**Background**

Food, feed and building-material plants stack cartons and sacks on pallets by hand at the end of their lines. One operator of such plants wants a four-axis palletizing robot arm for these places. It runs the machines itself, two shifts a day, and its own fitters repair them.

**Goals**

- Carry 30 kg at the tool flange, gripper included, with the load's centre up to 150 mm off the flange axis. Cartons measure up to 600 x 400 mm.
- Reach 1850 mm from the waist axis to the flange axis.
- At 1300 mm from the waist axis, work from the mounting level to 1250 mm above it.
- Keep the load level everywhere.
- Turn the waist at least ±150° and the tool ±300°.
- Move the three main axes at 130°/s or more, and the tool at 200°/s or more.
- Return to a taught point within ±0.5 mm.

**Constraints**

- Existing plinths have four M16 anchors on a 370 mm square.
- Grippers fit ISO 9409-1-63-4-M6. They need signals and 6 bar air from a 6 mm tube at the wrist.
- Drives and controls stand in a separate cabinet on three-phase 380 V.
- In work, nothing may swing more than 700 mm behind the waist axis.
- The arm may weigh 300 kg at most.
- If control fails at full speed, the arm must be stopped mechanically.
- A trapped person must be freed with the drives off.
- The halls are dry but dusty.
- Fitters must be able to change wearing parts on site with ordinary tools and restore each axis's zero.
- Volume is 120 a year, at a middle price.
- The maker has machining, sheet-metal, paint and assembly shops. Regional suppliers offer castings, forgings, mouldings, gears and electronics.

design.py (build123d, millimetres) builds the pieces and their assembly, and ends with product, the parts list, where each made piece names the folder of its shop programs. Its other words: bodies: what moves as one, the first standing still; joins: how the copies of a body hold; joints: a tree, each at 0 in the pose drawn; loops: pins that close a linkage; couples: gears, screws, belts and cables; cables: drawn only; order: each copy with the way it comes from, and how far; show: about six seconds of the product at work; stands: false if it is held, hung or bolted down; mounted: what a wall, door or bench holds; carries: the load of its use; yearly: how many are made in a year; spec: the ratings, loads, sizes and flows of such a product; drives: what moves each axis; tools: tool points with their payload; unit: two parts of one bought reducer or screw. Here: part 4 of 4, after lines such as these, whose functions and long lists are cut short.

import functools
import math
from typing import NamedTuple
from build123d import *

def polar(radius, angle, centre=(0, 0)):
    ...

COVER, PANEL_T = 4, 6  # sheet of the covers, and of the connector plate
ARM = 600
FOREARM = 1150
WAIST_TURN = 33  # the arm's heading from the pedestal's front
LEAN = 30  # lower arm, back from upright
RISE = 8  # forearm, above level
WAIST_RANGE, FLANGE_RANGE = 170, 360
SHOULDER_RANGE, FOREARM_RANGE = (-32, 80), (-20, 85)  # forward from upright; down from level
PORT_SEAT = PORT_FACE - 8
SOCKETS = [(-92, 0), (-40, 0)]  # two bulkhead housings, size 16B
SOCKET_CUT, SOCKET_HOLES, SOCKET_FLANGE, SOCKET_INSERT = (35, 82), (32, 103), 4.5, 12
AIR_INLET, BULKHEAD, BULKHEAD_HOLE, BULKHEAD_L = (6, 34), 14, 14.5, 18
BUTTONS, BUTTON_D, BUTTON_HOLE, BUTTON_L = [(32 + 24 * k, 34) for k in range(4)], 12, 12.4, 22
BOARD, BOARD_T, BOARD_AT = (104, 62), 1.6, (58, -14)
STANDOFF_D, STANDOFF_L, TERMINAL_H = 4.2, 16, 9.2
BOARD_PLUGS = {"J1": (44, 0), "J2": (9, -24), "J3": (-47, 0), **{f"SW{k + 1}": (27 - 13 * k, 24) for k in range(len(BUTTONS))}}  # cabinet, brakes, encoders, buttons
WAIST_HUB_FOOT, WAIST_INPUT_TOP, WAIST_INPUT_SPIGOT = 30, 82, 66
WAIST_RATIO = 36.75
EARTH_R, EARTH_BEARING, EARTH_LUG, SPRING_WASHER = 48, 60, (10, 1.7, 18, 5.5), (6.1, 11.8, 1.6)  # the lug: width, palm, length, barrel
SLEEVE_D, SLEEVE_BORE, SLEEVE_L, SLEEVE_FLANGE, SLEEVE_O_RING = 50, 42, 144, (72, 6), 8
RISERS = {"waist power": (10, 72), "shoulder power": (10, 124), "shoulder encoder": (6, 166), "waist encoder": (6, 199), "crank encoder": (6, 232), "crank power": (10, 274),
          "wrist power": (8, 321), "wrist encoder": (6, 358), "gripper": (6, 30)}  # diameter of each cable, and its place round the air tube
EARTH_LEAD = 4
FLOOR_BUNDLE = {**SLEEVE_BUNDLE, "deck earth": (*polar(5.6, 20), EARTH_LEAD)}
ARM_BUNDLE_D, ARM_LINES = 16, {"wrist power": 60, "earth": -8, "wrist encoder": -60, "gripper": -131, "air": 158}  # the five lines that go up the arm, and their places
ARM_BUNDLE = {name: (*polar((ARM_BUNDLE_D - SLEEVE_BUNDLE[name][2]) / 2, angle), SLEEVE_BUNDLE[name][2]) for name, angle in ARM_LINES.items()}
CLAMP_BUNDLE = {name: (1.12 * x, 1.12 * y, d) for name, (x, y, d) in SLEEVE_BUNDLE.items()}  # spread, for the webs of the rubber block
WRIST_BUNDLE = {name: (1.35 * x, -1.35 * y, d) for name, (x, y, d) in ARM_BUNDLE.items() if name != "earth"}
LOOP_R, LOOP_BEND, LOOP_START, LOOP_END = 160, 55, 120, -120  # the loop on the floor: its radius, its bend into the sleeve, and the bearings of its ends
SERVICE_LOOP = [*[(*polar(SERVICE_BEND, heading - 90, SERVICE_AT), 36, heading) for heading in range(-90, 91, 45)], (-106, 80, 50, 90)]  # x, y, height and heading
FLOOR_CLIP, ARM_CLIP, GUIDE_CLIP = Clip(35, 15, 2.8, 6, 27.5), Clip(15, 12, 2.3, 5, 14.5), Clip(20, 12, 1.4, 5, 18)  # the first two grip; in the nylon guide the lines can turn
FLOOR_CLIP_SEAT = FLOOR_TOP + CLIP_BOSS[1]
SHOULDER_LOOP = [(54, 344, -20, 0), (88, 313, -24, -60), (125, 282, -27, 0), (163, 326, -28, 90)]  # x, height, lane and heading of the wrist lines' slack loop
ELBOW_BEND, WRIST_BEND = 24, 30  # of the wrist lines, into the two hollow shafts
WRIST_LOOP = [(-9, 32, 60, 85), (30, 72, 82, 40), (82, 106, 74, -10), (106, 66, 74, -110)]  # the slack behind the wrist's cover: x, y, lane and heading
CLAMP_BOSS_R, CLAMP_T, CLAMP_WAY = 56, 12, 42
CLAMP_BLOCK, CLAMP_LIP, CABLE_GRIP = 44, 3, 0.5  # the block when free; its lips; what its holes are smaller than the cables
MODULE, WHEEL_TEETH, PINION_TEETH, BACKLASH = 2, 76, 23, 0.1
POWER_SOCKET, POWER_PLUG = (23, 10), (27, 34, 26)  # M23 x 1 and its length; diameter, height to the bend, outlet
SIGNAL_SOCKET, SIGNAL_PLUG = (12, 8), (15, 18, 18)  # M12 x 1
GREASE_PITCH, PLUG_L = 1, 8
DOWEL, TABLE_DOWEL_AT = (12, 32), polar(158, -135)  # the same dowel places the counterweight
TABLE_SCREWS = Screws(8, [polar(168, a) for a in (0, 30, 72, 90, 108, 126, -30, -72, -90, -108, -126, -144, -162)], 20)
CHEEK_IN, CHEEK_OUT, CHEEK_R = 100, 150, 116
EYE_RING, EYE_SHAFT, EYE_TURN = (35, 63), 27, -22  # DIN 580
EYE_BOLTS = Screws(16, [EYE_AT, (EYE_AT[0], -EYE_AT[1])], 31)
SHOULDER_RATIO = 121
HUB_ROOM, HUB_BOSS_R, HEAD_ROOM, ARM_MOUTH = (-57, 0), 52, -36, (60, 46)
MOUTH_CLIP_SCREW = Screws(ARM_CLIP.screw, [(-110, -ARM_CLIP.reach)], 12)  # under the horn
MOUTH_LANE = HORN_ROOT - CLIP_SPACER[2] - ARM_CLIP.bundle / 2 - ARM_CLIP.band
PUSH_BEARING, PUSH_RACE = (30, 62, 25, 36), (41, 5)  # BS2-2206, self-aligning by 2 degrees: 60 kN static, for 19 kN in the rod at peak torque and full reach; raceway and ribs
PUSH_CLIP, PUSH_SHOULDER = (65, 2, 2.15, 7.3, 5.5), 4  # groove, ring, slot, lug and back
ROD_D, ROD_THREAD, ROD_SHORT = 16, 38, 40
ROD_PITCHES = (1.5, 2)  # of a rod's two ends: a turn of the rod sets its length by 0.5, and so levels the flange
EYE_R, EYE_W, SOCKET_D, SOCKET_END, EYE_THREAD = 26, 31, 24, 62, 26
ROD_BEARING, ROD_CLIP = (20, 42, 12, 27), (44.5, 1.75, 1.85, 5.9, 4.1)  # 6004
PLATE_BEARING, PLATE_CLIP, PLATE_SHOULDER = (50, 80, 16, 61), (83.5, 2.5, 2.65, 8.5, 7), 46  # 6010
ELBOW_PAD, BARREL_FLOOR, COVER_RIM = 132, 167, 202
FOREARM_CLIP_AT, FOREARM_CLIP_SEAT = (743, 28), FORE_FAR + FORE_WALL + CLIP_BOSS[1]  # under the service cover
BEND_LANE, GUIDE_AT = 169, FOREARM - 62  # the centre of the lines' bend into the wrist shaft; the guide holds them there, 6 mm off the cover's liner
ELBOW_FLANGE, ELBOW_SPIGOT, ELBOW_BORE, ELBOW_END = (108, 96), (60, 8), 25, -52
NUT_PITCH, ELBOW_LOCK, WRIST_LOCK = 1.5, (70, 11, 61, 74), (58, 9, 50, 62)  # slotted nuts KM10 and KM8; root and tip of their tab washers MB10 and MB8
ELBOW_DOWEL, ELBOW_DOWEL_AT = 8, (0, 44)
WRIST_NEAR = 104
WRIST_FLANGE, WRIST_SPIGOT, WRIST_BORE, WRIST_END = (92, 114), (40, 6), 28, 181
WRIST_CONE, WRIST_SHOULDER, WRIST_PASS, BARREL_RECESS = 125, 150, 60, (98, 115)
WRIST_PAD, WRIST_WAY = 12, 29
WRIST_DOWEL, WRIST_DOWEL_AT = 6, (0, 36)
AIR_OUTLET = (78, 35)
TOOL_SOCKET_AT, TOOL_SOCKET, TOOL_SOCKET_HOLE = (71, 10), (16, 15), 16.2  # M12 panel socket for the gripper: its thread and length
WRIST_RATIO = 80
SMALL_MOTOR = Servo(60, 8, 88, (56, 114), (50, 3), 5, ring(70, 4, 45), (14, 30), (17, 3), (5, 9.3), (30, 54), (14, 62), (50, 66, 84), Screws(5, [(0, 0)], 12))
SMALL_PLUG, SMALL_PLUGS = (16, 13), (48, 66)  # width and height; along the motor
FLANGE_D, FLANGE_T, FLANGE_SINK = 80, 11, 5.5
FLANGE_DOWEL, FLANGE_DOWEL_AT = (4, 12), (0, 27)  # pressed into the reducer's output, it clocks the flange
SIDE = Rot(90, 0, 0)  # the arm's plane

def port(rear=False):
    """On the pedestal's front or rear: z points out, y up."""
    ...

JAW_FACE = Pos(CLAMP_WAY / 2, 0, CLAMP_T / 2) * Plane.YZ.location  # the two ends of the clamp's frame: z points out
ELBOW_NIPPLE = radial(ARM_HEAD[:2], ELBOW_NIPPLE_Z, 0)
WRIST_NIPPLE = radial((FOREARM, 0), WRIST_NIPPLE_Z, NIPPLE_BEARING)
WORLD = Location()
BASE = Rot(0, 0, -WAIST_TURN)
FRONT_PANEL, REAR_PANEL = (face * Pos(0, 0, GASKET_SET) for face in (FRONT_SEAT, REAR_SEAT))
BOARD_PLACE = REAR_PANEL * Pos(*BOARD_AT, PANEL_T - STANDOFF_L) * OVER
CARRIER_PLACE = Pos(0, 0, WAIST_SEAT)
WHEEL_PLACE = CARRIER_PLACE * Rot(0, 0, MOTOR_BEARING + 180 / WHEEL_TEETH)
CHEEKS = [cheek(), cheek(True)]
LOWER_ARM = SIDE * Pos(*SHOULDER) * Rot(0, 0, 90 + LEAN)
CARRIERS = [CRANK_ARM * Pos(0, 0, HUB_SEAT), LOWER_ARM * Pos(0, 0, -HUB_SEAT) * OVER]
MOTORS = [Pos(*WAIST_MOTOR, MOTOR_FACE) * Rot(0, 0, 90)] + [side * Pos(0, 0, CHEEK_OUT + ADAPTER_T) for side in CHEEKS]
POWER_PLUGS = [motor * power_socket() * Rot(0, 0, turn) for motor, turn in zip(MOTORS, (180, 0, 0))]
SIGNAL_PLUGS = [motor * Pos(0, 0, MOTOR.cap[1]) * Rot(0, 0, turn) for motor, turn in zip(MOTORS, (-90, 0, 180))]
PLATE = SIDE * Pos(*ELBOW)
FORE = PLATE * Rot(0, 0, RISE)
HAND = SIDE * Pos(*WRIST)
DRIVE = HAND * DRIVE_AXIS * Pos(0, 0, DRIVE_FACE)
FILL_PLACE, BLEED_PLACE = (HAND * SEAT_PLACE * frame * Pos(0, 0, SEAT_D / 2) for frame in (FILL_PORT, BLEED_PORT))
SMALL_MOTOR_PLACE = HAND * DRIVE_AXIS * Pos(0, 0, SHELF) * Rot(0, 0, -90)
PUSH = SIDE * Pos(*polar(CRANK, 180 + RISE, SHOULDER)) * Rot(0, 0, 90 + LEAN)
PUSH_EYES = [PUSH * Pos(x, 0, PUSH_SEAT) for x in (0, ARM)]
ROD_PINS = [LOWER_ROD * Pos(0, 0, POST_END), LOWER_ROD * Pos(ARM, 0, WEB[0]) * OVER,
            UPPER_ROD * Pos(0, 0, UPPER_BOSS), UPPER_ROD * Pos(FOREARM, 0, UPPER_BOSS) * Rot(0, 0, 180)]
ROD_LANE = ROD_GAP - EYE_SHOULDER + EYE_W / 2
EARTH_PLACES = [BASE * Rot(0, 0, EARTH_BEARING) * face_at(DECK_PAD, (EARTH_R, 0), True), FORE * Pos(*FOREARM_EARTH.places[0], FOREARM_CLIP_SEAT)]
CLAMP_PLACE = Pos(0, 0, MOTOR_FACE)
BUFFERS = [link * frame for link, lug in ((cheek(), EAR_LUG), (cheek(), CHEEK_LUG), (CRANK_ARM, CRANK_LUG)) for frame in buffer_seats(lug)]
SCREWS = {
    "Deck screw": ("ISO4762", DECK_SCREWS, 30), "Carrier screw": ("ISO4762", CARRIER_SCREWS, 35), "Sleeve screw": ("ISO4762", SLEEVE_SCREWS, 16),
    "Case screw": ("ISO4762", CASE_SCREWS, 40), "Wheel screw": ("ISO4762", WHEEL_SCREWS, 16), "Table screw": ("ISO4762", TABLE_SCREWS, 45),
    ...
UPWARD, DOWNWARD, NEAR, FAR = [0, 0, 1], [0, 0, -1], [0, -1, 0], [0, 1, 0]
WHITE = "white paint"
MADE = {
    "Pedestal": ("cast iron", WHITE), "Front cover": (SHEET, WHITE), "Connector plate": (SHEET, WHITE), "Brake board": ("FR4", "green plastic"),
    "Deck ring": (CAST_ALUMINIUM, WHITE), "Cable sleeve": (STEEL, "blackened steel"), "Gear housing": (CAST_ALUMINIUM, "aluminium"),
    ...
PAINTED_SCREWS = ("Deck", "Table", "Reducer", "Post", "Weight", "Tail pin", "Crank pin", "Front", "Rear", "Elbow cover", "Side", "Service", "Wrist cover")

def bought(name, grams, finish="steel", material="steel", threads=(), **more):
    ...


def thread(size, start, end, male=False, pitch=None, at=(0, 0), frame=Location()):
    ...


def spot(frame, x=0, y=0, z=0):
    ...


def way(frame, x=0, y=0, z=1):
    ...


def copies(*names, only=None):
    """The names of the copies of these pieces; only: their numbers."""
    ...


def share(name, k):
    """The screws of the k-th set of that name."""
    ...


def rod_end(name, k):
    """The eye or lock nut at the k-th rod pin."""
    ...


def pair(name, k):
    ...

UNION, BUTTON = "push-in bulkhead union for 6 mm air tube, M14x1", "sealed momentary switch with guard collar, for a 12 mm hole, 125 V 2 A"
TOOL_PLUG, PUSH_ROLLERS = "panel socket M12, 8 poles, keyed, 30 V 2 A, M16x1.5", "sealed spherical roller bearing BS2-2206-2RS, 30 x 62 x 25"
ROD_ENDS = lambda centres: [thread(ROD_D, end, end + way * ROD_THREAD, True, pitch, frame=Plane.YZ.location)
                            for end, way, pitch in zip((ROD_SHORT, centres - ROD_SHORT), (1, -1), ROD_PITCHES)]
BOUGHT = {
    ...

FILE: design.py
    "Mouth grommet": bought("split grommet for a {} mm bundle, {} x {} mm opening".format(ARM_BUNDLE_D, *ARM_MOUTH), 72, "black rubber", "rubber NBR"),
    **{f"{name} clip": bought(f"rubber-lined P-clip DIN 3016, {clip.bundle} x {clip.wide}", grams, "zinc steel")
       for name, clip, grams in (("Floor", FLOOR_CLIP, 23), ("Mouth", ARM_CLIP, 8.2), ("Forearm", ARM_CLIP, 8.2))},
    "Guide clip": bought(f"polyamide cable loop clamp, {GUIDE_CLIP.bundle} x {GUIDE_CLIP.wide}, for M5", 1.9, "black plastic", "PA6"),
    "Clip spacer": bought("aluminium round spacer M5 x 20, plain, outside 10", 3.05, "aluminium", "aluminium"),
    "Sleeve bush": bought(f"push-in cable bush for a {SLEEVE_BORE} mm hole", 4, "black rubber", "rubber NBR"),
    "Shaft bush": bought(f"push-in cable bush for a {ELBOW_BORE} mm hole", 2, "black rubber", "rubber NBR"),
    "Wrist bush": bought(f"push-in polyamide cable bush for a {WRIST_BORE} mm hole", 2, "black plastic", "PA6"),
    "Earth lug": bought("bare ring terminal 6 mm2, M6", 2.1, "tin", "copper, tinned"),
    "Earth washer": bought("spring lock washer M6, DIN 127 B, 6.1 x 11.8 x 1.6", 0.9, "zinc steel"),
    **{f"{name} circlip": bought(f"bore circlip DIN 472 {bearing[1]} x {clip[1]}, groove {clip[0]} x {clip[2]}", grams, "blackened spring steel", "spring steel", flexible=True)
       for name, bearing, clip, grams in (("Rod", ROD_BEARING, ROD_CLIP, 5.4), ("Push", PUSH_BEARING, PUSH_CLIP, 12), ("Plate", PLATE_BEARING, PLATE_CLIP, 24))},
    **{name: bought("screw plug DIN908 M10x1, steel, hexagon socket 5, with moulded seal", 7.3, finish, threads=[thread(10, 0, -PLUG_L, True, GREASE_PITCH)])
       for name, finish in (("Waist plug", "zinc steel"), ("Drain plug", "zinc steel"), ("Adapter plug", WHITE))},
    "Eye bolt": bought("eye bolt DIN580 M16, 700 kg, steel C15E", 273, "#3a2a22 paint", threads=[thread(EYE_BOLTS.size, 0, -EYE_SHAFT, True)]),
    "Power socket": bought("heavy-duty bulkhead socket, size 16B, 32 poles and earth, 500 V 16 A", 290, "grey paint", "aluminium"),
    "Signal socket": bought("heavy-duty bulkhead socket, size 16B, 40 poles and earth, 250 V 10 A", 280, "grey paint", "aluminium"),
    "Air union": bought(UNION, 24, "nickel", "brass", [thread(BULKHEAD, 0, -BULKHEAD_L, True, 1)]),
    "Air union nut": bought(UNION, 4, "nickel", "brass", [thread(BULKHEAD, 0, 4, pitch=1)]),
    "Brake release button": bought(BUTTON, 5.8, "stainless steel", "stainless steel 304", [thread(BUTTON_D, 0, -12, True, 0.75)]),
    "Button nut": bought(BUTTON, 1.1, "nickel", "brass", [thread(BUTTON_D, 0, 3, pitch=0.75)]),
    "Tool socket": bought(TOOL_PLUG, 22, "nickel", "brass", [thread(TOOL_SOCKET[0], 0, -TOOL_SOCKET[1], True, NUT_PITCH)]),
    "Tool socket nut": bought(TOOL_PLUG, 3, "nickel", "brass", [thread(TOOL_SOCKET[0], 0, 3, pitch=NUT_PITCH)]),
    "Pinion washer": bought("washer DIN440 M8, 9 x 28 x 3", 13), "Wave generator washer": bought("washer DIN440 M5, 5.5 x 18 x 2", 3.6),
    "Standoff": {"bought": f"STANDOFF M3x{STANDOFF_L}"}, "Board screw": {"bought": "ISO7045 M3x6"},
    **{name: {"bought": "ISO2338 {}x{}".format(*size)} for name, size in (("Table dowel", DOWEL), ("Weight dowel", DOWEL), ("Flange dowel", FLANGE_DOWEL))},
    "Elbow dowel": {"bought": f"ISO2338 {ELBOW_DOWEL}x24"}, "Wrist dowel": {"bought": f"ISO2338 {WRIST_DOWEL}x20"},
    "Fine lock nut": {"bought": f"ISO4035 M{ROD_D}x{ROD_PITCHES[0]}", "finish": WHITE}, "Coarse lock nut": {"bought": f"ISO4035 M{ROD_D}", "finish": WHITE},
    **{name: {"bought": f"{standard} M{screws.size}x{length}", "finish": WHITE if name[:-6] in PAINTED_SCREWS else "blackened steel"} for name, (standard, screws, length) in SCREWS.items()},
}
PLANNED_THREADS = {"Lower rod": ROD_ENDS(ARM), "Upper rod": ROD_ENDS(FOREARM),
                   **{name: [thread(ROD_D, SOCKET_END, SOCKET_END - EYE_THREAD, pitch=pitch, frame=Pos(0, 0, EYE_W / 2) * Plane.YZ.location)]
                      for name, pitch in zip(("Fine rod eye", "Coarse rod eye"), ROD_PITCHES)}}


def motor(k):
    return copies("Motor case", "Motor stator", "Motor brake", "Motor encoder", only=[k])


def rod_pin(k):
    return copies("Rod pin", "Rod spacer", "Rod pin screw", only=[k]) + pair("Rod bearing inner", k)


def rod(name, ends):
    return copies(name) + [c for k in ends for c in (rod_end("rod eye", k), rod_end("lock nut", k), f"Rod circlip-{k}", *pair("Rod bearing outer", k))]


def hinge(name, on, moves, frame, axis=FAR, z=0, **more):
    return {"name": name, "type": "hinge", "on": on, "moves": moves, "at": spot(frame, z=z), "axis": axis, **more}


def put(names, source=UPWARD, travel=100, **more):
    return {"put": [names] if isinstance(names, str) else names, "from": source, "travel": travel, **more}


def group(name, first, *steps):
    return {"group": name, "steps": [{"put": [first] if isinstance(first, str) else first}, *steps]}


def stretched(name):
    return {"put": [name], "in_place": "wound"}


def bearings(name, k, source):
    """A pair of ball bearings and their circlip, the deeper one first."""
    return [put(copies(f"{name} bearing outer", f"{name} bearing inner", only=[n]), source, 50) for n in (2 * k - 1, 2 * k)] + [put(f"{name} circlip-{k}", source, 30)]


def rod_group(name, ends):
    steps = []
    for k in ends:
        face, outward = way(ROD_PINS[k - 1]), way(ROD_PINS[k - 1], -1, 0, 0)
        steps += [put(rod_end("lock nut", k), outward, 50), put(rod_end("rod eye", k), outward, 50), *bearings("Rod", k, face), put(f"Rod spacer-{k}", [-v for v in face], 20)]
    return group(name, f"{name}-1", *steps)


def pinned(k):
    return [put(f"Rod pin-{k}", way(ROD_PINS[k - 1]), 45), put(f"Rod pin screw-{k}", way(ROD_PINS[k - 1]), 60)]


def shoulder_drive(k, side):
    """The input gear is bolted to its motor on the bench, and goes in with it."""
    inward = [-v for v in side]
    return [put(f"Hub O-ring-{k}", side), put(copies("Shoulder reducer case", "Shoulder reducer carrier", only=[k]), side), put(share("Hub bolt", k), side),
            group(f"adapter {k}", f"Motor adapter-{k}", put(f"Adapter O-ring-{k}", inward, 30)), put(f"@adapter {k}", side, 50), put(share("Reducer screw", k), side, 60),
            put(pair("Adapter plug", k), side, 20),
            group(f"motor {k + 1}", motor(k + 1) + [f"Motor rotor-{k + 1}"], stretched(f"Motor O-ring-{k + 1}"), put(f"Shoulder reducer input-{k}", inward, 60), put(f"Draw bolt-{k}", inward, 50)),
            put(f"@motor {k + 1}", side), put(share("Motor screw", k + 1), side, 40)]


def buffers(*numbers):
    return [put(names, way(BUFFERS[k - 1]), 50) for k in numbers for names in (f"Buffer-{k}", share("Buffer screw", k))]


def earthed(k, side, travel):
    return [put(name, side, travel) for name in copies("Earth lug", "Earth washer", "Earth screw", only=[k])]


def locked(joint, side):
    """The second cone slides on, and the nut sets the pair's preload before its tab is bent up."""
    return [put(f"{joint} bearing cone-2", side), *[put(f"{joint} {name}-1", side) for name in ("Nilos ring", "tab washer", "lock nut")]]


OUT_FRONT, OUT_REAR, BACKWARD, REARWARD = way(FRONT_PANEL), way(REAR_PANEL), way(LOWER_ARM, 0, 1, 0), way(LOWER_ARM, -1, 0, 0)
FRONT_TABLE_SCREWS = [f"Table screw-{k}" for k, (_, y) in enumerate(TABLE_SCREWS.places, 1) if abs(y) < CHEEK_IN]
ORDER = [
    group("deck", "Deck ring-1", put("Deck O-ring-1"), *earthed(1, DOWNWARD, 30), put("Drain plug-1", DOWNWARD, 30)),
    group("sleeve", "Cable sleeve-1", stretched("Sleeve O-ring-1"), put("Sleeve bush-1", DOWNWARD, 30)),
    group("gear housing", "Gear housing-1", put("Table dowel-1")),
    group("waist gear", copies("Waist reducer carrier", "Waist reducer case", "Waist reducer input"), stretched("Waist O-ring-1"), put("Waist wheel-1"),
          put(copies("Wheel screw")), put("@gear housing", travel=120), put(copies("Case screw"), DOWNWARD), put("@deck", DOWNWARD), put(copies("Carrier screw"), DOWNWARD),
          put("@sleeve", DOWNWARD, 160), put(copies("Sleeve screw"), DOWNWARD), put("Sleeve seal-1"), put("Waist plug-1"),
          put("Stop pin-1", DOWNWARD), put(copies("Stop screw"), DOWNWARD)),
    {"put": ["Pedestal-1"]}, put("Floor clip-1", travel=200), put("Floor clip screw-1", travel=200), put("@waist gear"), put(copies("Deck screw")),
    group("turntable", "Turntable-1", *buffers(1, 2, 3)),
    put("@turntable"), put(FRONT_TABLE_SCREWS, travel=500), put([name for name in copies("Table screw") if name not in FRONT_TABLE_SCREWS], travel=60), put(pair("Eye bolt", 1), travel=40),
    group("cable clamp", "Cable clamp-1", *[put(names, way(JAW_FACE), 60) for names in ("Sleeve grommet-1", "Clamp jaw-1", copies("Jaw screw"))]),
    put("@cable clamp", travel=500), put(copies("Clamp screw"), travel=500),
    group("motor 1", motor(1) + ["Motor rotor-1"], stretched("Motor O-ring-1"), put("Waist pinion-1", DOWNWARD), put("Pinion washer-1", DOWNWARD), put("Pinion screw-1", DOWNWARD)),
    put("@motor 1", travel=80), put(share("Motor screw", 1), travel=40),
    put("Motor power plug-1", way(POWER_PLUGS[0]), 15), put("Encoder plug-1", travel=15),
    group("crank", "Crank-1", put("Crank journal-1", FAR, 40), *buffers(4, 5)),
    group("lower arm", "Lower arm-1", put("Elbow bearing cup-1", NEAR), put("Elbow bearing cup-2", FAR), put("Elbow bearing cone-1", NEAR), put("Elbow seal-1", NEAR),
          put("Grease nipple-1", way(LOWER_ARM * ELBOW_NIPPLE), 20), put("Mouth grommet-1", REARWARD, 100),
          put("Clip spacer-1", REARWARD, 60), put("Mouth clip-1", REARWARD, 60), put("Mouth clip screw-1", FAR, 80),
          put(copies("Hub bearing outer", "Hub bearing inner"), NEAR), put("@crank", NEAR)),
    put("@lower arm", way(SIDE, *polar(1, 24), 0), 900, turn={"at": spot(CHEEKS[0]), "axis": FAR, "angle": 60}), *shoulder_drive(1, NEAR), *shoulder_drive(2, FAR),
    put(copies("Motor power plug", only=(2, 3)), DOWNWARD, 15), put("Encoder plug-2", NEAR, 15), put("Encoder plug-3", FAR, 15),
    put("Levelling post-1", FAR, 150), put(copies("Post screw"), FAR, 40),
    group("elbow plate", "Elbow plate-1", *bearings("Plate", 1, NEAR)),
    group("forearm", "Forearm-1", put("Wrist bearing cup-1", FAR), put("Wrist bearing cup-2", NEAR), put("Wrist bearing cone-1", FAR), put("Wrist seal-1", FAR),
          put("Grease nipple-2", way(FORE * WRIST_NIPPLE), 20), put("Forearm clip-1", NEAR), put("Forearm clip screw-1", NEAR), *earthed(2, NEAR, 100),
          put("Guide clip-1", NEAR), put("Guide clip screw-1", NEAR),
          put("Elbow dowel-1", FAR), put("Elbow shaft-1", FAR), put(copies("Elbow screw"), FAR, 200), put("@elbow plate", FAR, 160), put("Seal ring-1", FAR, 120)),
    put("@forearm", NEAR, 120), *locked("Elbow", FAR), put("Shaft bush-1", FAR, 50),
    group("motor seat", "Motor seat-1", put("Pilot O-ring-1", travel=20), put("Seat O-ring-1", DOWNWARD, 20)),
    # Cap and dowel are pressed in while the reducer's cup is still open to the anvil
    group("wrist reducer", copies("Wrist reducer case", "Wrist reducer output"), put("End cap-1", DOWNWARD, 20), put("Flange dowel-1", DOWNWARD, 20)),
    group("wrist motor", copies("Wrist motor case", "Wrist motor stator", "Wrist motor brake", "Wrist motor encoder", "Wrist motor rotor"), put("@motor seat", DOWNWARD, 50),
          put(copies("Wrist motor screw"), travel=120), *[put(name, DOWNWARD, 50) for name in copies("Wave generator", "Wave generator washer", "Wave generator screw")],
          put("@wrist reducer", DOWNWARD, 50)),
    group("wrist", "Wrist housing-1", put("@wrist motor", DOWNWARD, 170), put(copies("Drive screw"), DOWNWARD), put("Tool flange-1", DOWNWARD),
          put(copies("Flange screw"), DOWNWARD), put("Grease nipple-3", way(FILL_PLACE), 20), put("Bleed plug-1", way(BLEED_PLACE), 60),
          put("Wrist dowel-1", NEAR), put("Wrist shaft-1", NEAR), put(copies("Wrist screw"), NEAR)),
    put("@wrist", FAR), *locked("Wrist", NEAR), put("Wrist bush-1", NEAR, 50),
    rod_group("Lower rod", (1, 2)), put("@Lower rod", BACKWARD, 80), *pinned(1), *pinned(2),
    rod_group("Upper rod", (3, 4)), put("@Upper rod", travel=80), *pinned(3), *pinned(4),
    group("push rod", "Push rod-1", *[step for k in (1, 2) for step in (put(copies("Push bearing outer", "Push bearing inner", only=[k]), NEAR, 50), put(f"Push circlip-{k}", NEAR, 30))],
          put(pair("Push spacer", 1), NEAR, 20), put("Guide washer-1", NEAR, 20)),
    put("@push rod", way(PUSH, 1, 0, 0), 150), put("Crank pin-1", FAR, 80), put("Tail pin-1", FAR, 105), put(pair("Tail cap", 1), NEAR, 30), put(copies("Crank pin screw", "Tail pin screw"), NEAR, 70),
    group("counterweight", "Counterweight-1", put(pair("Weight dowel", 1), NEAR, 40)), put("@counterweight", FAR, 40), put(copies("Weight screw"), NEAR),
    put("Wrist grommet-1", FAR, 12),
    group("connector plate", "Connector plate-1", put(copies("Standoff", only=range(1, 5)), OUT_REAR, 30), put(copies("Power socket", "Signal socket"), OUT_REAR, 30),
          put(copies("Socket screw"), OUT_REAR, 40), put(["Air union-1", *copies("Brake release button", only=range(1, 5))], OUT_REAR, 40),
          put(["Air union nut-1", *copies("Button nut", only=range(1, 5))], OUT_FRONT, 40), put("Brake board-1", OUT_FRONT, 30), put(copies("Board screw", only=range(1, 5)), OUT_FRONT, 30)),
    put("Rear gasket-1", OUT_REAR, 30), put("@connector plate", OUT_REAR, 50), put(copies("Rear screw"), OUT_REAR, 30),
    put("Front gasket-1", OUT_FRONT, 30), put("Front cover-1", OUT_FRONT, 30), put(copies("Front screw"), OUT_FRONT, 30),
    put("Elbow cover-1", FAR, 30), put(copies("Elbow cover screw"), FAR, 30),
    group("side cover", "Side cover-1", put("Cover liner-1", FAR, 10)), put("@side cover", NEAR, 30), put("Service cover-1", NEAR, 30), put(copies("Side screw", "Service screw"), NEAR, 30),
    group("wrist cover", "Wrist cover-1", put("Tool socket-1", FAR, 40), put("Tool socket nut-1", NEAR, 40), put("Air union-2", FAR, 40), put("Air union nut-2", NEAR, 40)),
    put("@wrist cover", FAR, 40), put(copies("Wrist cover screw"), FAR, 30),
]

# Electrics. The cabinet, with its drives, 24 V supply and two-channel stop circuit, is not part of the arm; a stop cuts the drives and drops the brakes.
#   Motor power: 3 x 380 V from the drives by the power socket. Axes 1 to 3: 5.5 A, 16 A peak, 4 x 1.5 mm2 each. Axis 4: 3 x 220 V, 2.8 A, 8.4 A peak, 4 x 0.75 mm2.
#   Earth: from the power socket by 6 mm2 to its own screw under the deck, by a second lead up the harness to a screw in the forearm, and by the fourth core of each motor's cable to its case.
#   Brakes: 24 V, 0.8 A each on axes 1 to 3 and 0.3 A on axis 4, from the cabinet's brake outputs by the signal socket and the brake board, then in a pair of each motor's cable.
#     A 33 V suppressor across each coil quenches it at about 40 V, so that the brake closes in its own 30 ms.
#   Brake release: 24 V, 2.7 A by the signal socket to the board's fuse; each guarded button feeds one brake through a diode.
#   Encoders and thermal protectors of axes 1 to 4: 5 V, 0.15 A each and a serial pair from the drives by the signal socket; 3.6 V from the board's cell keeps the turn counts.
#   Gripper: 24 V, 2 A, three valve outputs and three sensor inputs from the cabinet by the signal socket, in 8 x 0.25 mm2 to the socket on the wrist.
#   Air for the gripper: 6 bar, 6 mm tube from the rear union to the one on the wrist.
#   The board's brake and cell leads join the motors' and encoders' cables behind the sockets; each is drawn as one cable to its socket


def run(body, frame, *points):
    """Points of a cable on one body, each as place and heading."""
    return [[body, spot(frame, *place), way(frame, *heading)] for place, heading in points]


def from_panel(start, behind=SOCKET_INSERT):
    return run("base", REAR_PANEL, ((*start, PANEL_T - behind), (0, 0, -1)))


def to_clip(name, start):
    """From the connector plate down to the floor, and in a loop with 300 mm to spare to the clip, so that the plate can be drawn off and laid down with its lines on."""
    up, inward = in_loop(name)
    x, y, z = spot(port(True) * Pos(0, 0, PORT_SEAT), *start[0])
    lane, _, level, _ = SERVICE_LOOP[0]
    down = ((lane - inward, y - 60, (2 * z + level + up) / 3), (0, -1, (level + up - z) / 110))
    loop = [((*polar(inward, heading - 90, at), high + up), (*polar(1, heading), 0)) for *at, high, heading in SERVICE_LOOP]
    return from_panel(*start) + run("base", BASE, down, *loop[y < 0:])


def in_loop(name):
    """How far a line lies above the middle of the bundle on the floor, and to the right of it."""
    x, y, _ = FLOOR_BUNDLE[name]
    return polar(math.hypot(x, y), math.degrees(math.atan2(y, x)) - LOOP_END)


def round_floor(name):
    """Through the floor clip, and loose round the floor to the foot of the sleeve."""
    up, inward = in_loop(name)
    level, curl = FLOOR_CLIP_SEAT + FLOOR_CLIP.bundle / 2 + FLOOR_CLIP.band, (LOOP_R ** 2 - LOOP_BEND ** 2) / (2 * LOOP_R)
    first, last = LOOP_START - LOOP_END, math.degrees(math.atan2(curl, LOOP_BEND))
    arcs = [(LOOP_R, first + (last - first) * k / 3, (0, 0)) for k in range(4)] + [(curl, angle, (LOOP_BEND, curl)) for angle in (last / 2 - 45, -90)]
    return run("base", BASE * Rot(0, 0, LOOP_END), *[((*polar(r - inward, a, centre), level + up), (*polar(1, a - 90), 0)) for r, a, centre in arcs],
               ((up, inward, level + LOOP_BEND), (0, 0, 1)))


def riser(name, *start):
    """From the connector plate up the sleeve, until the turntable's clamp grips it."""
    x, y, _ = CLAMP_BUNDLE[name]
    return to_clip(name, start) + round_floor(name) + run("turntable", CLAMP_PLACE, *[((x, y, z), (0, 0, 1)) for z in (-CLAMP_LIP, CLAMP_T + CLAMP_LIP)])


def plugged(frame, plug):
    return run("turntable", frame, ((plug[2], 0, plug[1]), (-1, 0, 0)))


def outside(side, *points):
    return run("turntable", WORLD, *[((x, side * w, z), (a, side * b, c)) for (x, w, z), (a, b, c) in points])


def to_forearm(name):
    """In a free loop of 350 mm, where the arm's swing needs 270, to the clip before its mouth; then through the arm, the elbow shaft and the forearm's clip."""
    x, y, _ = ARM_BUNDLE[name]
    bend, lane, (clip_x, clip_y), clip_z = ELBOW_BEND + x, MOUTH_LANE + y, FOREARM_CLIP_AT, FOREARM_CLIP_SEAT + ARM_CLIP.bundle / 2 + ARM_CLIP.band
    into_elbow = [((ARM - ELBOW_BEND + bend * math.sin(a), y, ELBOW_END + 5 - bend * math.cos(a)), (math.cos(a), 0, math.sin(a))) for a in map(math.radians, (-36, 6, 48, 90))]
    return (run("turntable", SIDE, *[((*polar(x, heading + 90, at), z + y), (*polar(1, heading), 0)) for *at, z, heading in SHOULDER_LOOP])
            + run("lower arm", LOWER_ARM, *[((along, x, lane), (1, 0, 0)) for along in (MOUTH_CLIP_SCREW.places[0][0] - 8, 200)],
                  ((350, 24 + x, lane - 12), (1, 0, -0.1)), ((ARM - 90, y, -52 - x), (1, 0, 0)), *into_elbow)
            + run("forearm", FORE, ((-x, -y, ELBOW_PAD - 2), (0, 0, 1)), ((36, -y, 166 + x), (1, 0, 0)), *[((clip_x + end, clip_y - y, clip_z + x), (1, 0, 0)) for end in (-10, 10)]))


def to_wrist(name):
    """On through the guide, and round a bend into the wrist shaft."""
    x, y, _ = ARM_BUNDLE[name]
    bend, centre = WRIST_BEND + x, FOREARM + 2 - WRIST_BEND
    return (to_forearm(name) + run("forearm", FORE, ((GUIDE_AT - 10, -y, BEND_LANE + bend), (1, 0, 0)),
                                   *[((centre + bend * math.sin(a), -y, BEND_LANE + bend * math.cos(a)), (math.cos(a), 0, -math.sin(a))) for a in map(math.radians, (0, 45, 90))])
            + run("wrist", HAND, *[((*WRIST_BUNDLE[name][:2], z), (0, 0, -1)) for z in (WRIST_NEAR - WRIST_SPIGOT[1], WRIST_NEAR - WRIST_PAD - 2)]))


def to_cover(at, end, aside):
    """In a loop over the wrist's motor with 170 mm to spare, so that the cover can be drawn off with its lines on."""
    return run("wrist", HAND, *[((*polar(aside, heading + 90, place), z), (*polar(1, heading), 0)) for *place, z, heading in WRIST_LOOP], ((*at, end), (0, 0, -1)))


def to_board(plug, aside=0, high=2):
    return run("base", BOARD_PLACE, ((plug[0] - aside, plug[1], BOARD_T + high), (0, 0, -1)))


def to_lug(body, frame, straight):
    return run(body, frame, *[((EARTH_LUG[2] + along, 0, EARTH_LUG[3] / 2), (-1, 0, 0)) for along in (straight, 0)])


def cable(size, finish, *parts):
    return {"d": size, "finish": finish, "through": [point for part in parts for point in part]}


BLACK, RED, GREEN = "black rubber", "#5a2420 plastic", "#7aa030 plastic"
POWER_PINS, SIGNAL_PINS = ([(x, y) for y in range(-36, 37, 12)] for x, _ in SOCKETS)
ROUND_THE_MOTOR = [((-12, 58, 336), (-0.15, 1, 0.4)), ((-34, 118, 372), (-0.2, 1, 1)), ((-18, 204, 530), (0.5, 1, 1)), ((58, 289, 608), (0.3, 1, 0.1)),
                   ((74, 364, 545), (0.1, 0, -1)), ((96, 365, 476), (0.15, 0, -1))]
UNDER_THE_MOTOR = [((-21, 42, 321), (-0.1, 1, 0.25)), ((-30, 126, 352), (0, 1, 0.9)), ((30, 202, 450), (1, 0.3, 0)), ((135, 214, 458), (1, 0.3, 0.2)),
                   ((171, 266, 486), (0, 1, 0.3)), ((168, 339, 520), (-0.3, 1, 0.4))]
AXIS_LEADS = {f"{axis} {kind}": riser(f"{axis} {kind}", pins[k])
              for k, axis in enumerate(("waist", "crank", "shoulder", "wrist")) for kind, pins in (("power", POWER_PINS), ("encoder", SIGNAL_PINS))}


def lead(name, finish, *parts):
    return cable(RISERS[name][0], finish, AXIS_LEADS[name], *parts)


CABLES = [
    lead("waist power", BLACK, plugged(POWER_PLUGS[0], POWER_PLUG)),
    lead("waist encoder", BLACK, run("turntable", WORLD, ((-20, 8, 410), (0, 0, 1))), plugged(SIGNAL_PLUGS[0], SIGNAL_PLUG)),
    *[c for k, axis, side in ((1, "crank", -1), (2, "shoulder", 1)) for c in (
        lead(f"{axis} power", BLACK, outside(side, *ROUND_THE_MOTOR), plugged(POWER_PLUGS[k], POWER_PLUG)),
        lead(f"{axis} encoder", RED, outside(side, *UNDER_THE_MOTOR), plugged(SIGNAL_PLUGS[k], SIGNAL_PLUG)))],
    *[lead(name, BLACK, to_wrist(name), run("wrist", SMALL_MOTOR_PLACE, ((SMALL_PLUG[0] / 2 - 2, -(SMALL_MOTOR.width + SMALL_PLUG[1]) / 2 + 1, z), (-1, 0, 0))))
      for name, z in zip(("wrist power", "wrist encoder"), SMALL_PLUGS)],
    *[cable(4, BLACK, from_panel(pin), run("base", REAR_PANEL, ((-12, pin[1] - 20, -58), (1, -0.3, 0))), to_board(BOARD_PLUGS[plug], high=high))
      for pin, plug, high in ((SIGNAL_PINS[6], "J1", TERMINAL_H), (POWER_PINS[6], "J2", TERMINAL_H), (SIGNAL_PINS[5], "J3", 2))],
    *[cable(1.6, finish, from_panel((x + side, y), BUTTON_L), to_board(BOARD_PLUGS[f"SW{k}"], side))
      for k, (x, y) in enumerate(BUTTONS, 1) for side, finish in ((-1.25, "red plastic"), (1.25, "white plastic"))],
    cable(EARTH_LEAD, GREEN, to_clip("deck earth", [POWER_PINS[5]]), round_floor("deck earth")[:1], to_lug("base", EARTH_PLACES[0], 60)),
    cable(EARTH_LEAD, GREEN, riser("earth", POWER_PINS[4]), to_forearm("earth"),
          run("forearm", EARTH_PLACES[1], ((22, 28, 25), (1, -0.15, 0.1)), ((42, 13, 14), (0, -1, -0.7))), to_lug("forearm", EARTH_PLACES[1], 5)),
    cable(RISERS["gripper"][0], BLACK, riser("gripper", SIGNAL_PINS[4]), to_wrist("gripper"), to_cover(TOOL_SOCKET_AT, TOOL_SOCKET[1] - COVER, -3.5)),
    cable(ARM_BUNDLE["air"][2], "blue plastic", riser("air", AIR_INLET, BULKHEAD_L), to_wrist("air"), to_cover(AIR_OUTLET, BULKHEAD_L - COVER, 3.5)),
]

product = {
    "name": "Four-axis palletizing robot, 1850 mm reach, 30 kg",
    "yearly": 120,
    "pieces": {**{name: {"folder": name.lower().replace(" ", "_"), "material": material, "finish": finish, **({"threads": PLANNED_THREADS[name]} if name in PLANNED_THREADS else {})}
                  for name, (material, finish) in MADE.items()}, **BOUGHT},
    "bodies": {
        "base": ["Pedestal-1"],
        "turntable": [*copies("Turntable", "Gear housing", "Waist reducer case", "Waist O-ring", "Case screw", "Table dowel", "Sleeve seal", "Table screw", "Levelling post", "Post screw",
                              "Waist plug", "Cable clamp", "Clamp screw", "Sleeve grommet", "Clamp jaw", "Jaw screw"), *copies("Buffer", only=(1, 2, 3)), *copies("Buffer screw", only=range(1, 7)),
                      *copies("Eye bolt", "Shoulder reducer case", "Adapter O-ring", "Motor adapter", only=(1, 2)), *copies("Adapter plug", only=range(1, 5)),
                      *share("Reducer screw", 1), *share("Reducer screw", 2), *rod_pin(1),
                      *[c for k in (1, 2, 3) for c in motor(k) + share("Motor screw", k) + copies("Motor O-ring", "Motor power plug", "Encoder plug", only=[k])]],
        "waist input": copies("Waist reducer input", "Waist wheel", "Wheel screw"),
        "waist rotor": copies("Motor rotor", "Waist pinion", "Pinion washer", "Pinion screw"),
        "lower arm": [*copies("Lower arm", "Hub bearing outer", "Elbow cover", "Elbow cover screw", "Elbow seal", "Mouth grommet", "Clip spacer", "Mouth clip", "Mouth clip screw", "Grease nipple"),
                      "Shoulder reducer carrier-2", "Hub O-ring-2", *share("Hub bolt", 2), *pair("Elbow bearing cup", 1)],
        "shoulder rotor": ["Motor rotor-3", "Shoulder reducer input-2", "Draw bolt-2"],
        "crank": [*copies("Crank", "Crank journal", "Hub bearing inner", "Counterweight", "Weight screw", "Shoulder reducer carrier", "Hub O-ring",
                          "Crank pin", "Crank pin screw", "Push spacer", "Tail cap", "Push bearing inner"), *share("Hub bolt", 1), *pair("Weight dowel", 1),
                  *copies("Buffer", only=(4, 5)), *copies("Buffer screw", only=range(7, 11))],
        "crank rotor": ["Motor rotor-2", "Shoulder reducer input-1", "Draw bolt-1"],
        "push rod": ["Push rod-1", *pair("Push circlip", 1), *pair("Push bearing outer", 1)],
        "forearm": [*copies("Forearm", "Side cover", "Side screw", "Service cover", "Service screw", "Elbow shaft", "Elbow dowel", "Elbow screw", "Seal ring", "Elbow lock nut", "Wrist seal",
                            "Elbow Nilos ring", "Elbow tab washer", "Tail pin", "Tail pin screw", "Guide washer", "Shaft bush", "Forearm clip", "Forearm clip screw", "Guide clip", "Guide clip screw", "Cover liner"),
                    *copies("Elbow bearing cone", "Plate bearing inner", "Wrist bearing cup", only=(1, 2)),
                    *copies("Push bearing inner", "Push spacer", "Tail cap", "Grease nipple", "Earth lug", "Earth washer", "Earth screw", only=[2])],
        "elbow plate": [*copies("Elbow plate", "Plate circlip"), *pair("Plate bearing outer", 1), *rod_pin(2), *rod_pin(3)],
        "lower rod": rod("Lower rod", (1, 2)),
        "upper rod": rod("Upper rod", (3, 4)),
        "wrist": [*copies("Wrist housing", "Wrist cover", "Wrist cover screw", "Wrist shaft", "Wrist dowel", "Wrist screw", "Wrist lock nut", "Motor seat", "Wrist motor case", "Wrist motor stator",
                          "Wrist motor brake", "Wrist motor encoder", "Wrist motor screw", "Wrist reducer case", "Drive screw", "Wrist grommet", "Wrist Nilos ring", "Wrist tab washer",
                          "Tool socket", "Tool socket nut", "Wrist bush", "Seat O-ring", "Pilot O-ring", "Bleed plug"), "Grease nipple-3", "Air union-2", "Air union nut-2", *pair("Wrist bearing cone", 1), *rod_pin(4)],
        "flange": copies("Tool flange", "Flange dowel", "Flange screw", "Wrist reducer output", "End cap"),
        "flange rotor": copies("Wrist motor rotor", "Wave generator", "Wave generator washer", "Wave generator screw"),
    },
    "joins": [*[[f"Standoff-{k}", "Connector plate-1", "press"] for k in range(1, 5)],
              *[[f"{part}-1", f"{seat}-1", "press"] for part, seat in (("Table dowel", "Gear housing"), ("Flange dowel", "Wrist reducer output"), ("Elbow dowel", "Forearm"), ("Wrist dowel", "Wrist housing"),
                                                                       ("Sleeve seal", "Gear housing"), ("Elbow seal", "Lower arm"), ("Wrist seal", "Forearm"), ("Hub bearing outer", "Lower arm"),
                                                                       ("Crank journal", "Crank"), ("Sleeve bush", "Cable sleeve"),
                                                                       ("Wrist grommet", "Wrist housing"), ("Shaft bush", "Elbow shaft"), ("End cap", "Wrist reducer output"),
                                                                       ("Mouth grommet", "Lower arm"), ("Wrist bush", "Wrist shaft"))],
              *[[f"Weight dowel-{k}", "Counterweight-1", "press"] for k in (1, 2)],
              ["Sleeve grommet-1", "Cable clamp-1", "clamp"], ["Cover liner-1", "Side cover-1", "glue"],
              *[[f"{joint} bearing {ring}-{k}", f"{seat}-1", "press"] for k in (1, 2)
                for joint, ring, seat in (("Elbow", "cup", "Lower arm"), ("Plate", "inner", "Elbow shaft"), ("Wrist", "cup", "Forearm"), ("Push", "outer", "Push rod"))]],
    "joints": [
        hinge("waist", "base", "turntable", CARRIER_PLACE, UPWARD, range=[-WAIST_RANGE - WAIST_TURN, WAIST_RANGE - WAIST_TURN]),
        hinge("waist input", "turntable", "waist input", WHEEL_PLACE, UPWARD, WAIST_INPUT_TOP),
        hinge("waist rotor", "turntable", "waist rotor", MOTORS[0], UPWARD),
        # The controller also keeps the two arms 53 to 160 degrees apart, so each reaches its ends only after the other has moved
        hinge("shoulder", "turntable", "lower arm", CARRIERS[1], range=[LEAN + v for v in SHOULDER_RANGE], after={"crank": 18}),
        hinge("shoulder rotor", "turntable", "shoulder rotor", MOTORS[2]),
        hinge("crank", "turntable", "crank", CARRIERS[0], range=[RISE + v for v in FOREARM_RANGE], after={"shoulder": 78}),
        hinge("crank rotor", "turntable", "crank rotor", MOTORS[1]),
        hinge("elbow", "lower arm", "forearm", PLATE),
        hinge("crank pin", "crank", "push rod", PUSH_EYES[0], z=PUSH_BEARING[2] / 2),
        hinge("plate", "forearm", "elbow plate", PLATE, z=PLATE_SHOULDER + PLATE_BEARING[2]),
        hinge("post pin", "turntable", "lower rod", ROD_PINS[0], z=ROD_LANE),
        hinge("plate pin", "elbow plate", "upper rod", ROD_PINS[2], z=ROD_LANE),
        hinge("wrist", "forearm", "wrist", HAND, z=WRIST_SHOULDER),
        hinge("flange", "wrist", "flange", DRIVE, UPWARD, range=[-FLANGE_RANGE, FLANGE_RANGE]),
        hinge("flange rotor", "wrist", "flange rotor", SMALL_MOTOR_PLACE, UPWARD),
    ],
    "loops": [{"between": ["push rod", "forearm"], "at": spot(PUSH_EYES[1], z=PUSH_BEARING[2] / 2), "axis": FAR},
              {"between": ["lower rod", "elbow plate"], "at": spot(ROD_PINS[1], z=ROD_LANE), "axis": FAR},
              {"between": ["upper rod", "wrist"], "at": spot(ROD_PINS[3], z=ROD_LANE), "axis": FAR}],
    "couples": [
        {"follows": "waist input", "drive": "waist", "ratio": WAIST_RATIO, "between": ["Waist reducer input-1", "Waist reducer carrier-1"], "unit": True},
        {"follows": "waist rotor", "drive": "waist input", "ratio": -WHEEL_TEETH / PINION_TEETH, "between": ["Waist pinion-1", "Waist wheel-1"]},
        {"follows": "shoulder rotor", "drive": "shoulder", "ratio": SHOULDER_RATIO, "between": ["Shoulder reducer input-2", "Shoulder reducer carrier-2"], "unit": True},
        {"follows": "crank rotor", "drive": "crank", "ratio": SHOULDER_RATIO, "between": ["Shoulder reducer input-1", "Shoulder reducer carrier-1"], "unit": True},
        {"follows": "flange rotor", "drive": "flange", "ratio": -WRIST_RATIO, "between": ["Wave generator-1", "Wrist reducer output-1"], "unit": True},
    ],
    # With the arms 53 to 160 degrees apart, weight and payload ask 435 N m at most of the shoulder and 390 of the crank. Each motor gives 7.7 N m x 121 x 0.8; the peak is the reducer's.
    "drives": [*[{"joint": joint, "by": [f"Motor stator-{k}", f"Motor rotor-{k}"], "rated": 740, "peak": 1960, "speed": 148, "brake": True} for k, joint in enumerate(("waist", "crank", "shoulder"), 1)],
               {"joint": "flange", "by": ["Wrist motor stator-1", "Wrist motor rotor-1"], "rated": 63, "peak": 137, "speed": 222, "brake": True}],

    "tools": [{"on": "Tool flange-1", "at": spot(DRIVE, z=-FLANGE_T), "payload_kg": 30}],
    "carries": [{"on": ["Tool flange-1"], "newtons": 300}],
    "cables": CABLES,
    "order": ORDER,
    "show": [
        {"move": {"waist": -60, "shoulder": 55, "crank": 36}, "seconds": 1.3},
        {"move": {"shoulder": 45, "crank": 12}, "seconds": 0.7},
        {"move": {"waist": 70, "flange": -220}, "seconds": 1.4},
        {"move": {"shoulder": 84, "crank": 28}, "seconds": 0.9},
        {"move": {"shoulder": 66, "crank": 10}, "seconds": 0.7},
        {"move": {"waist": 0, "shoulder": 0, "crank": 0, "flange": 0}, "seconds": 1.4},
    ],
    "stands": False,
    "mounted": ["Pedestal-1"],
    "spec": {"grams": 230000, "mates": [["Tool flange-1", "PCD 63"]]},
}
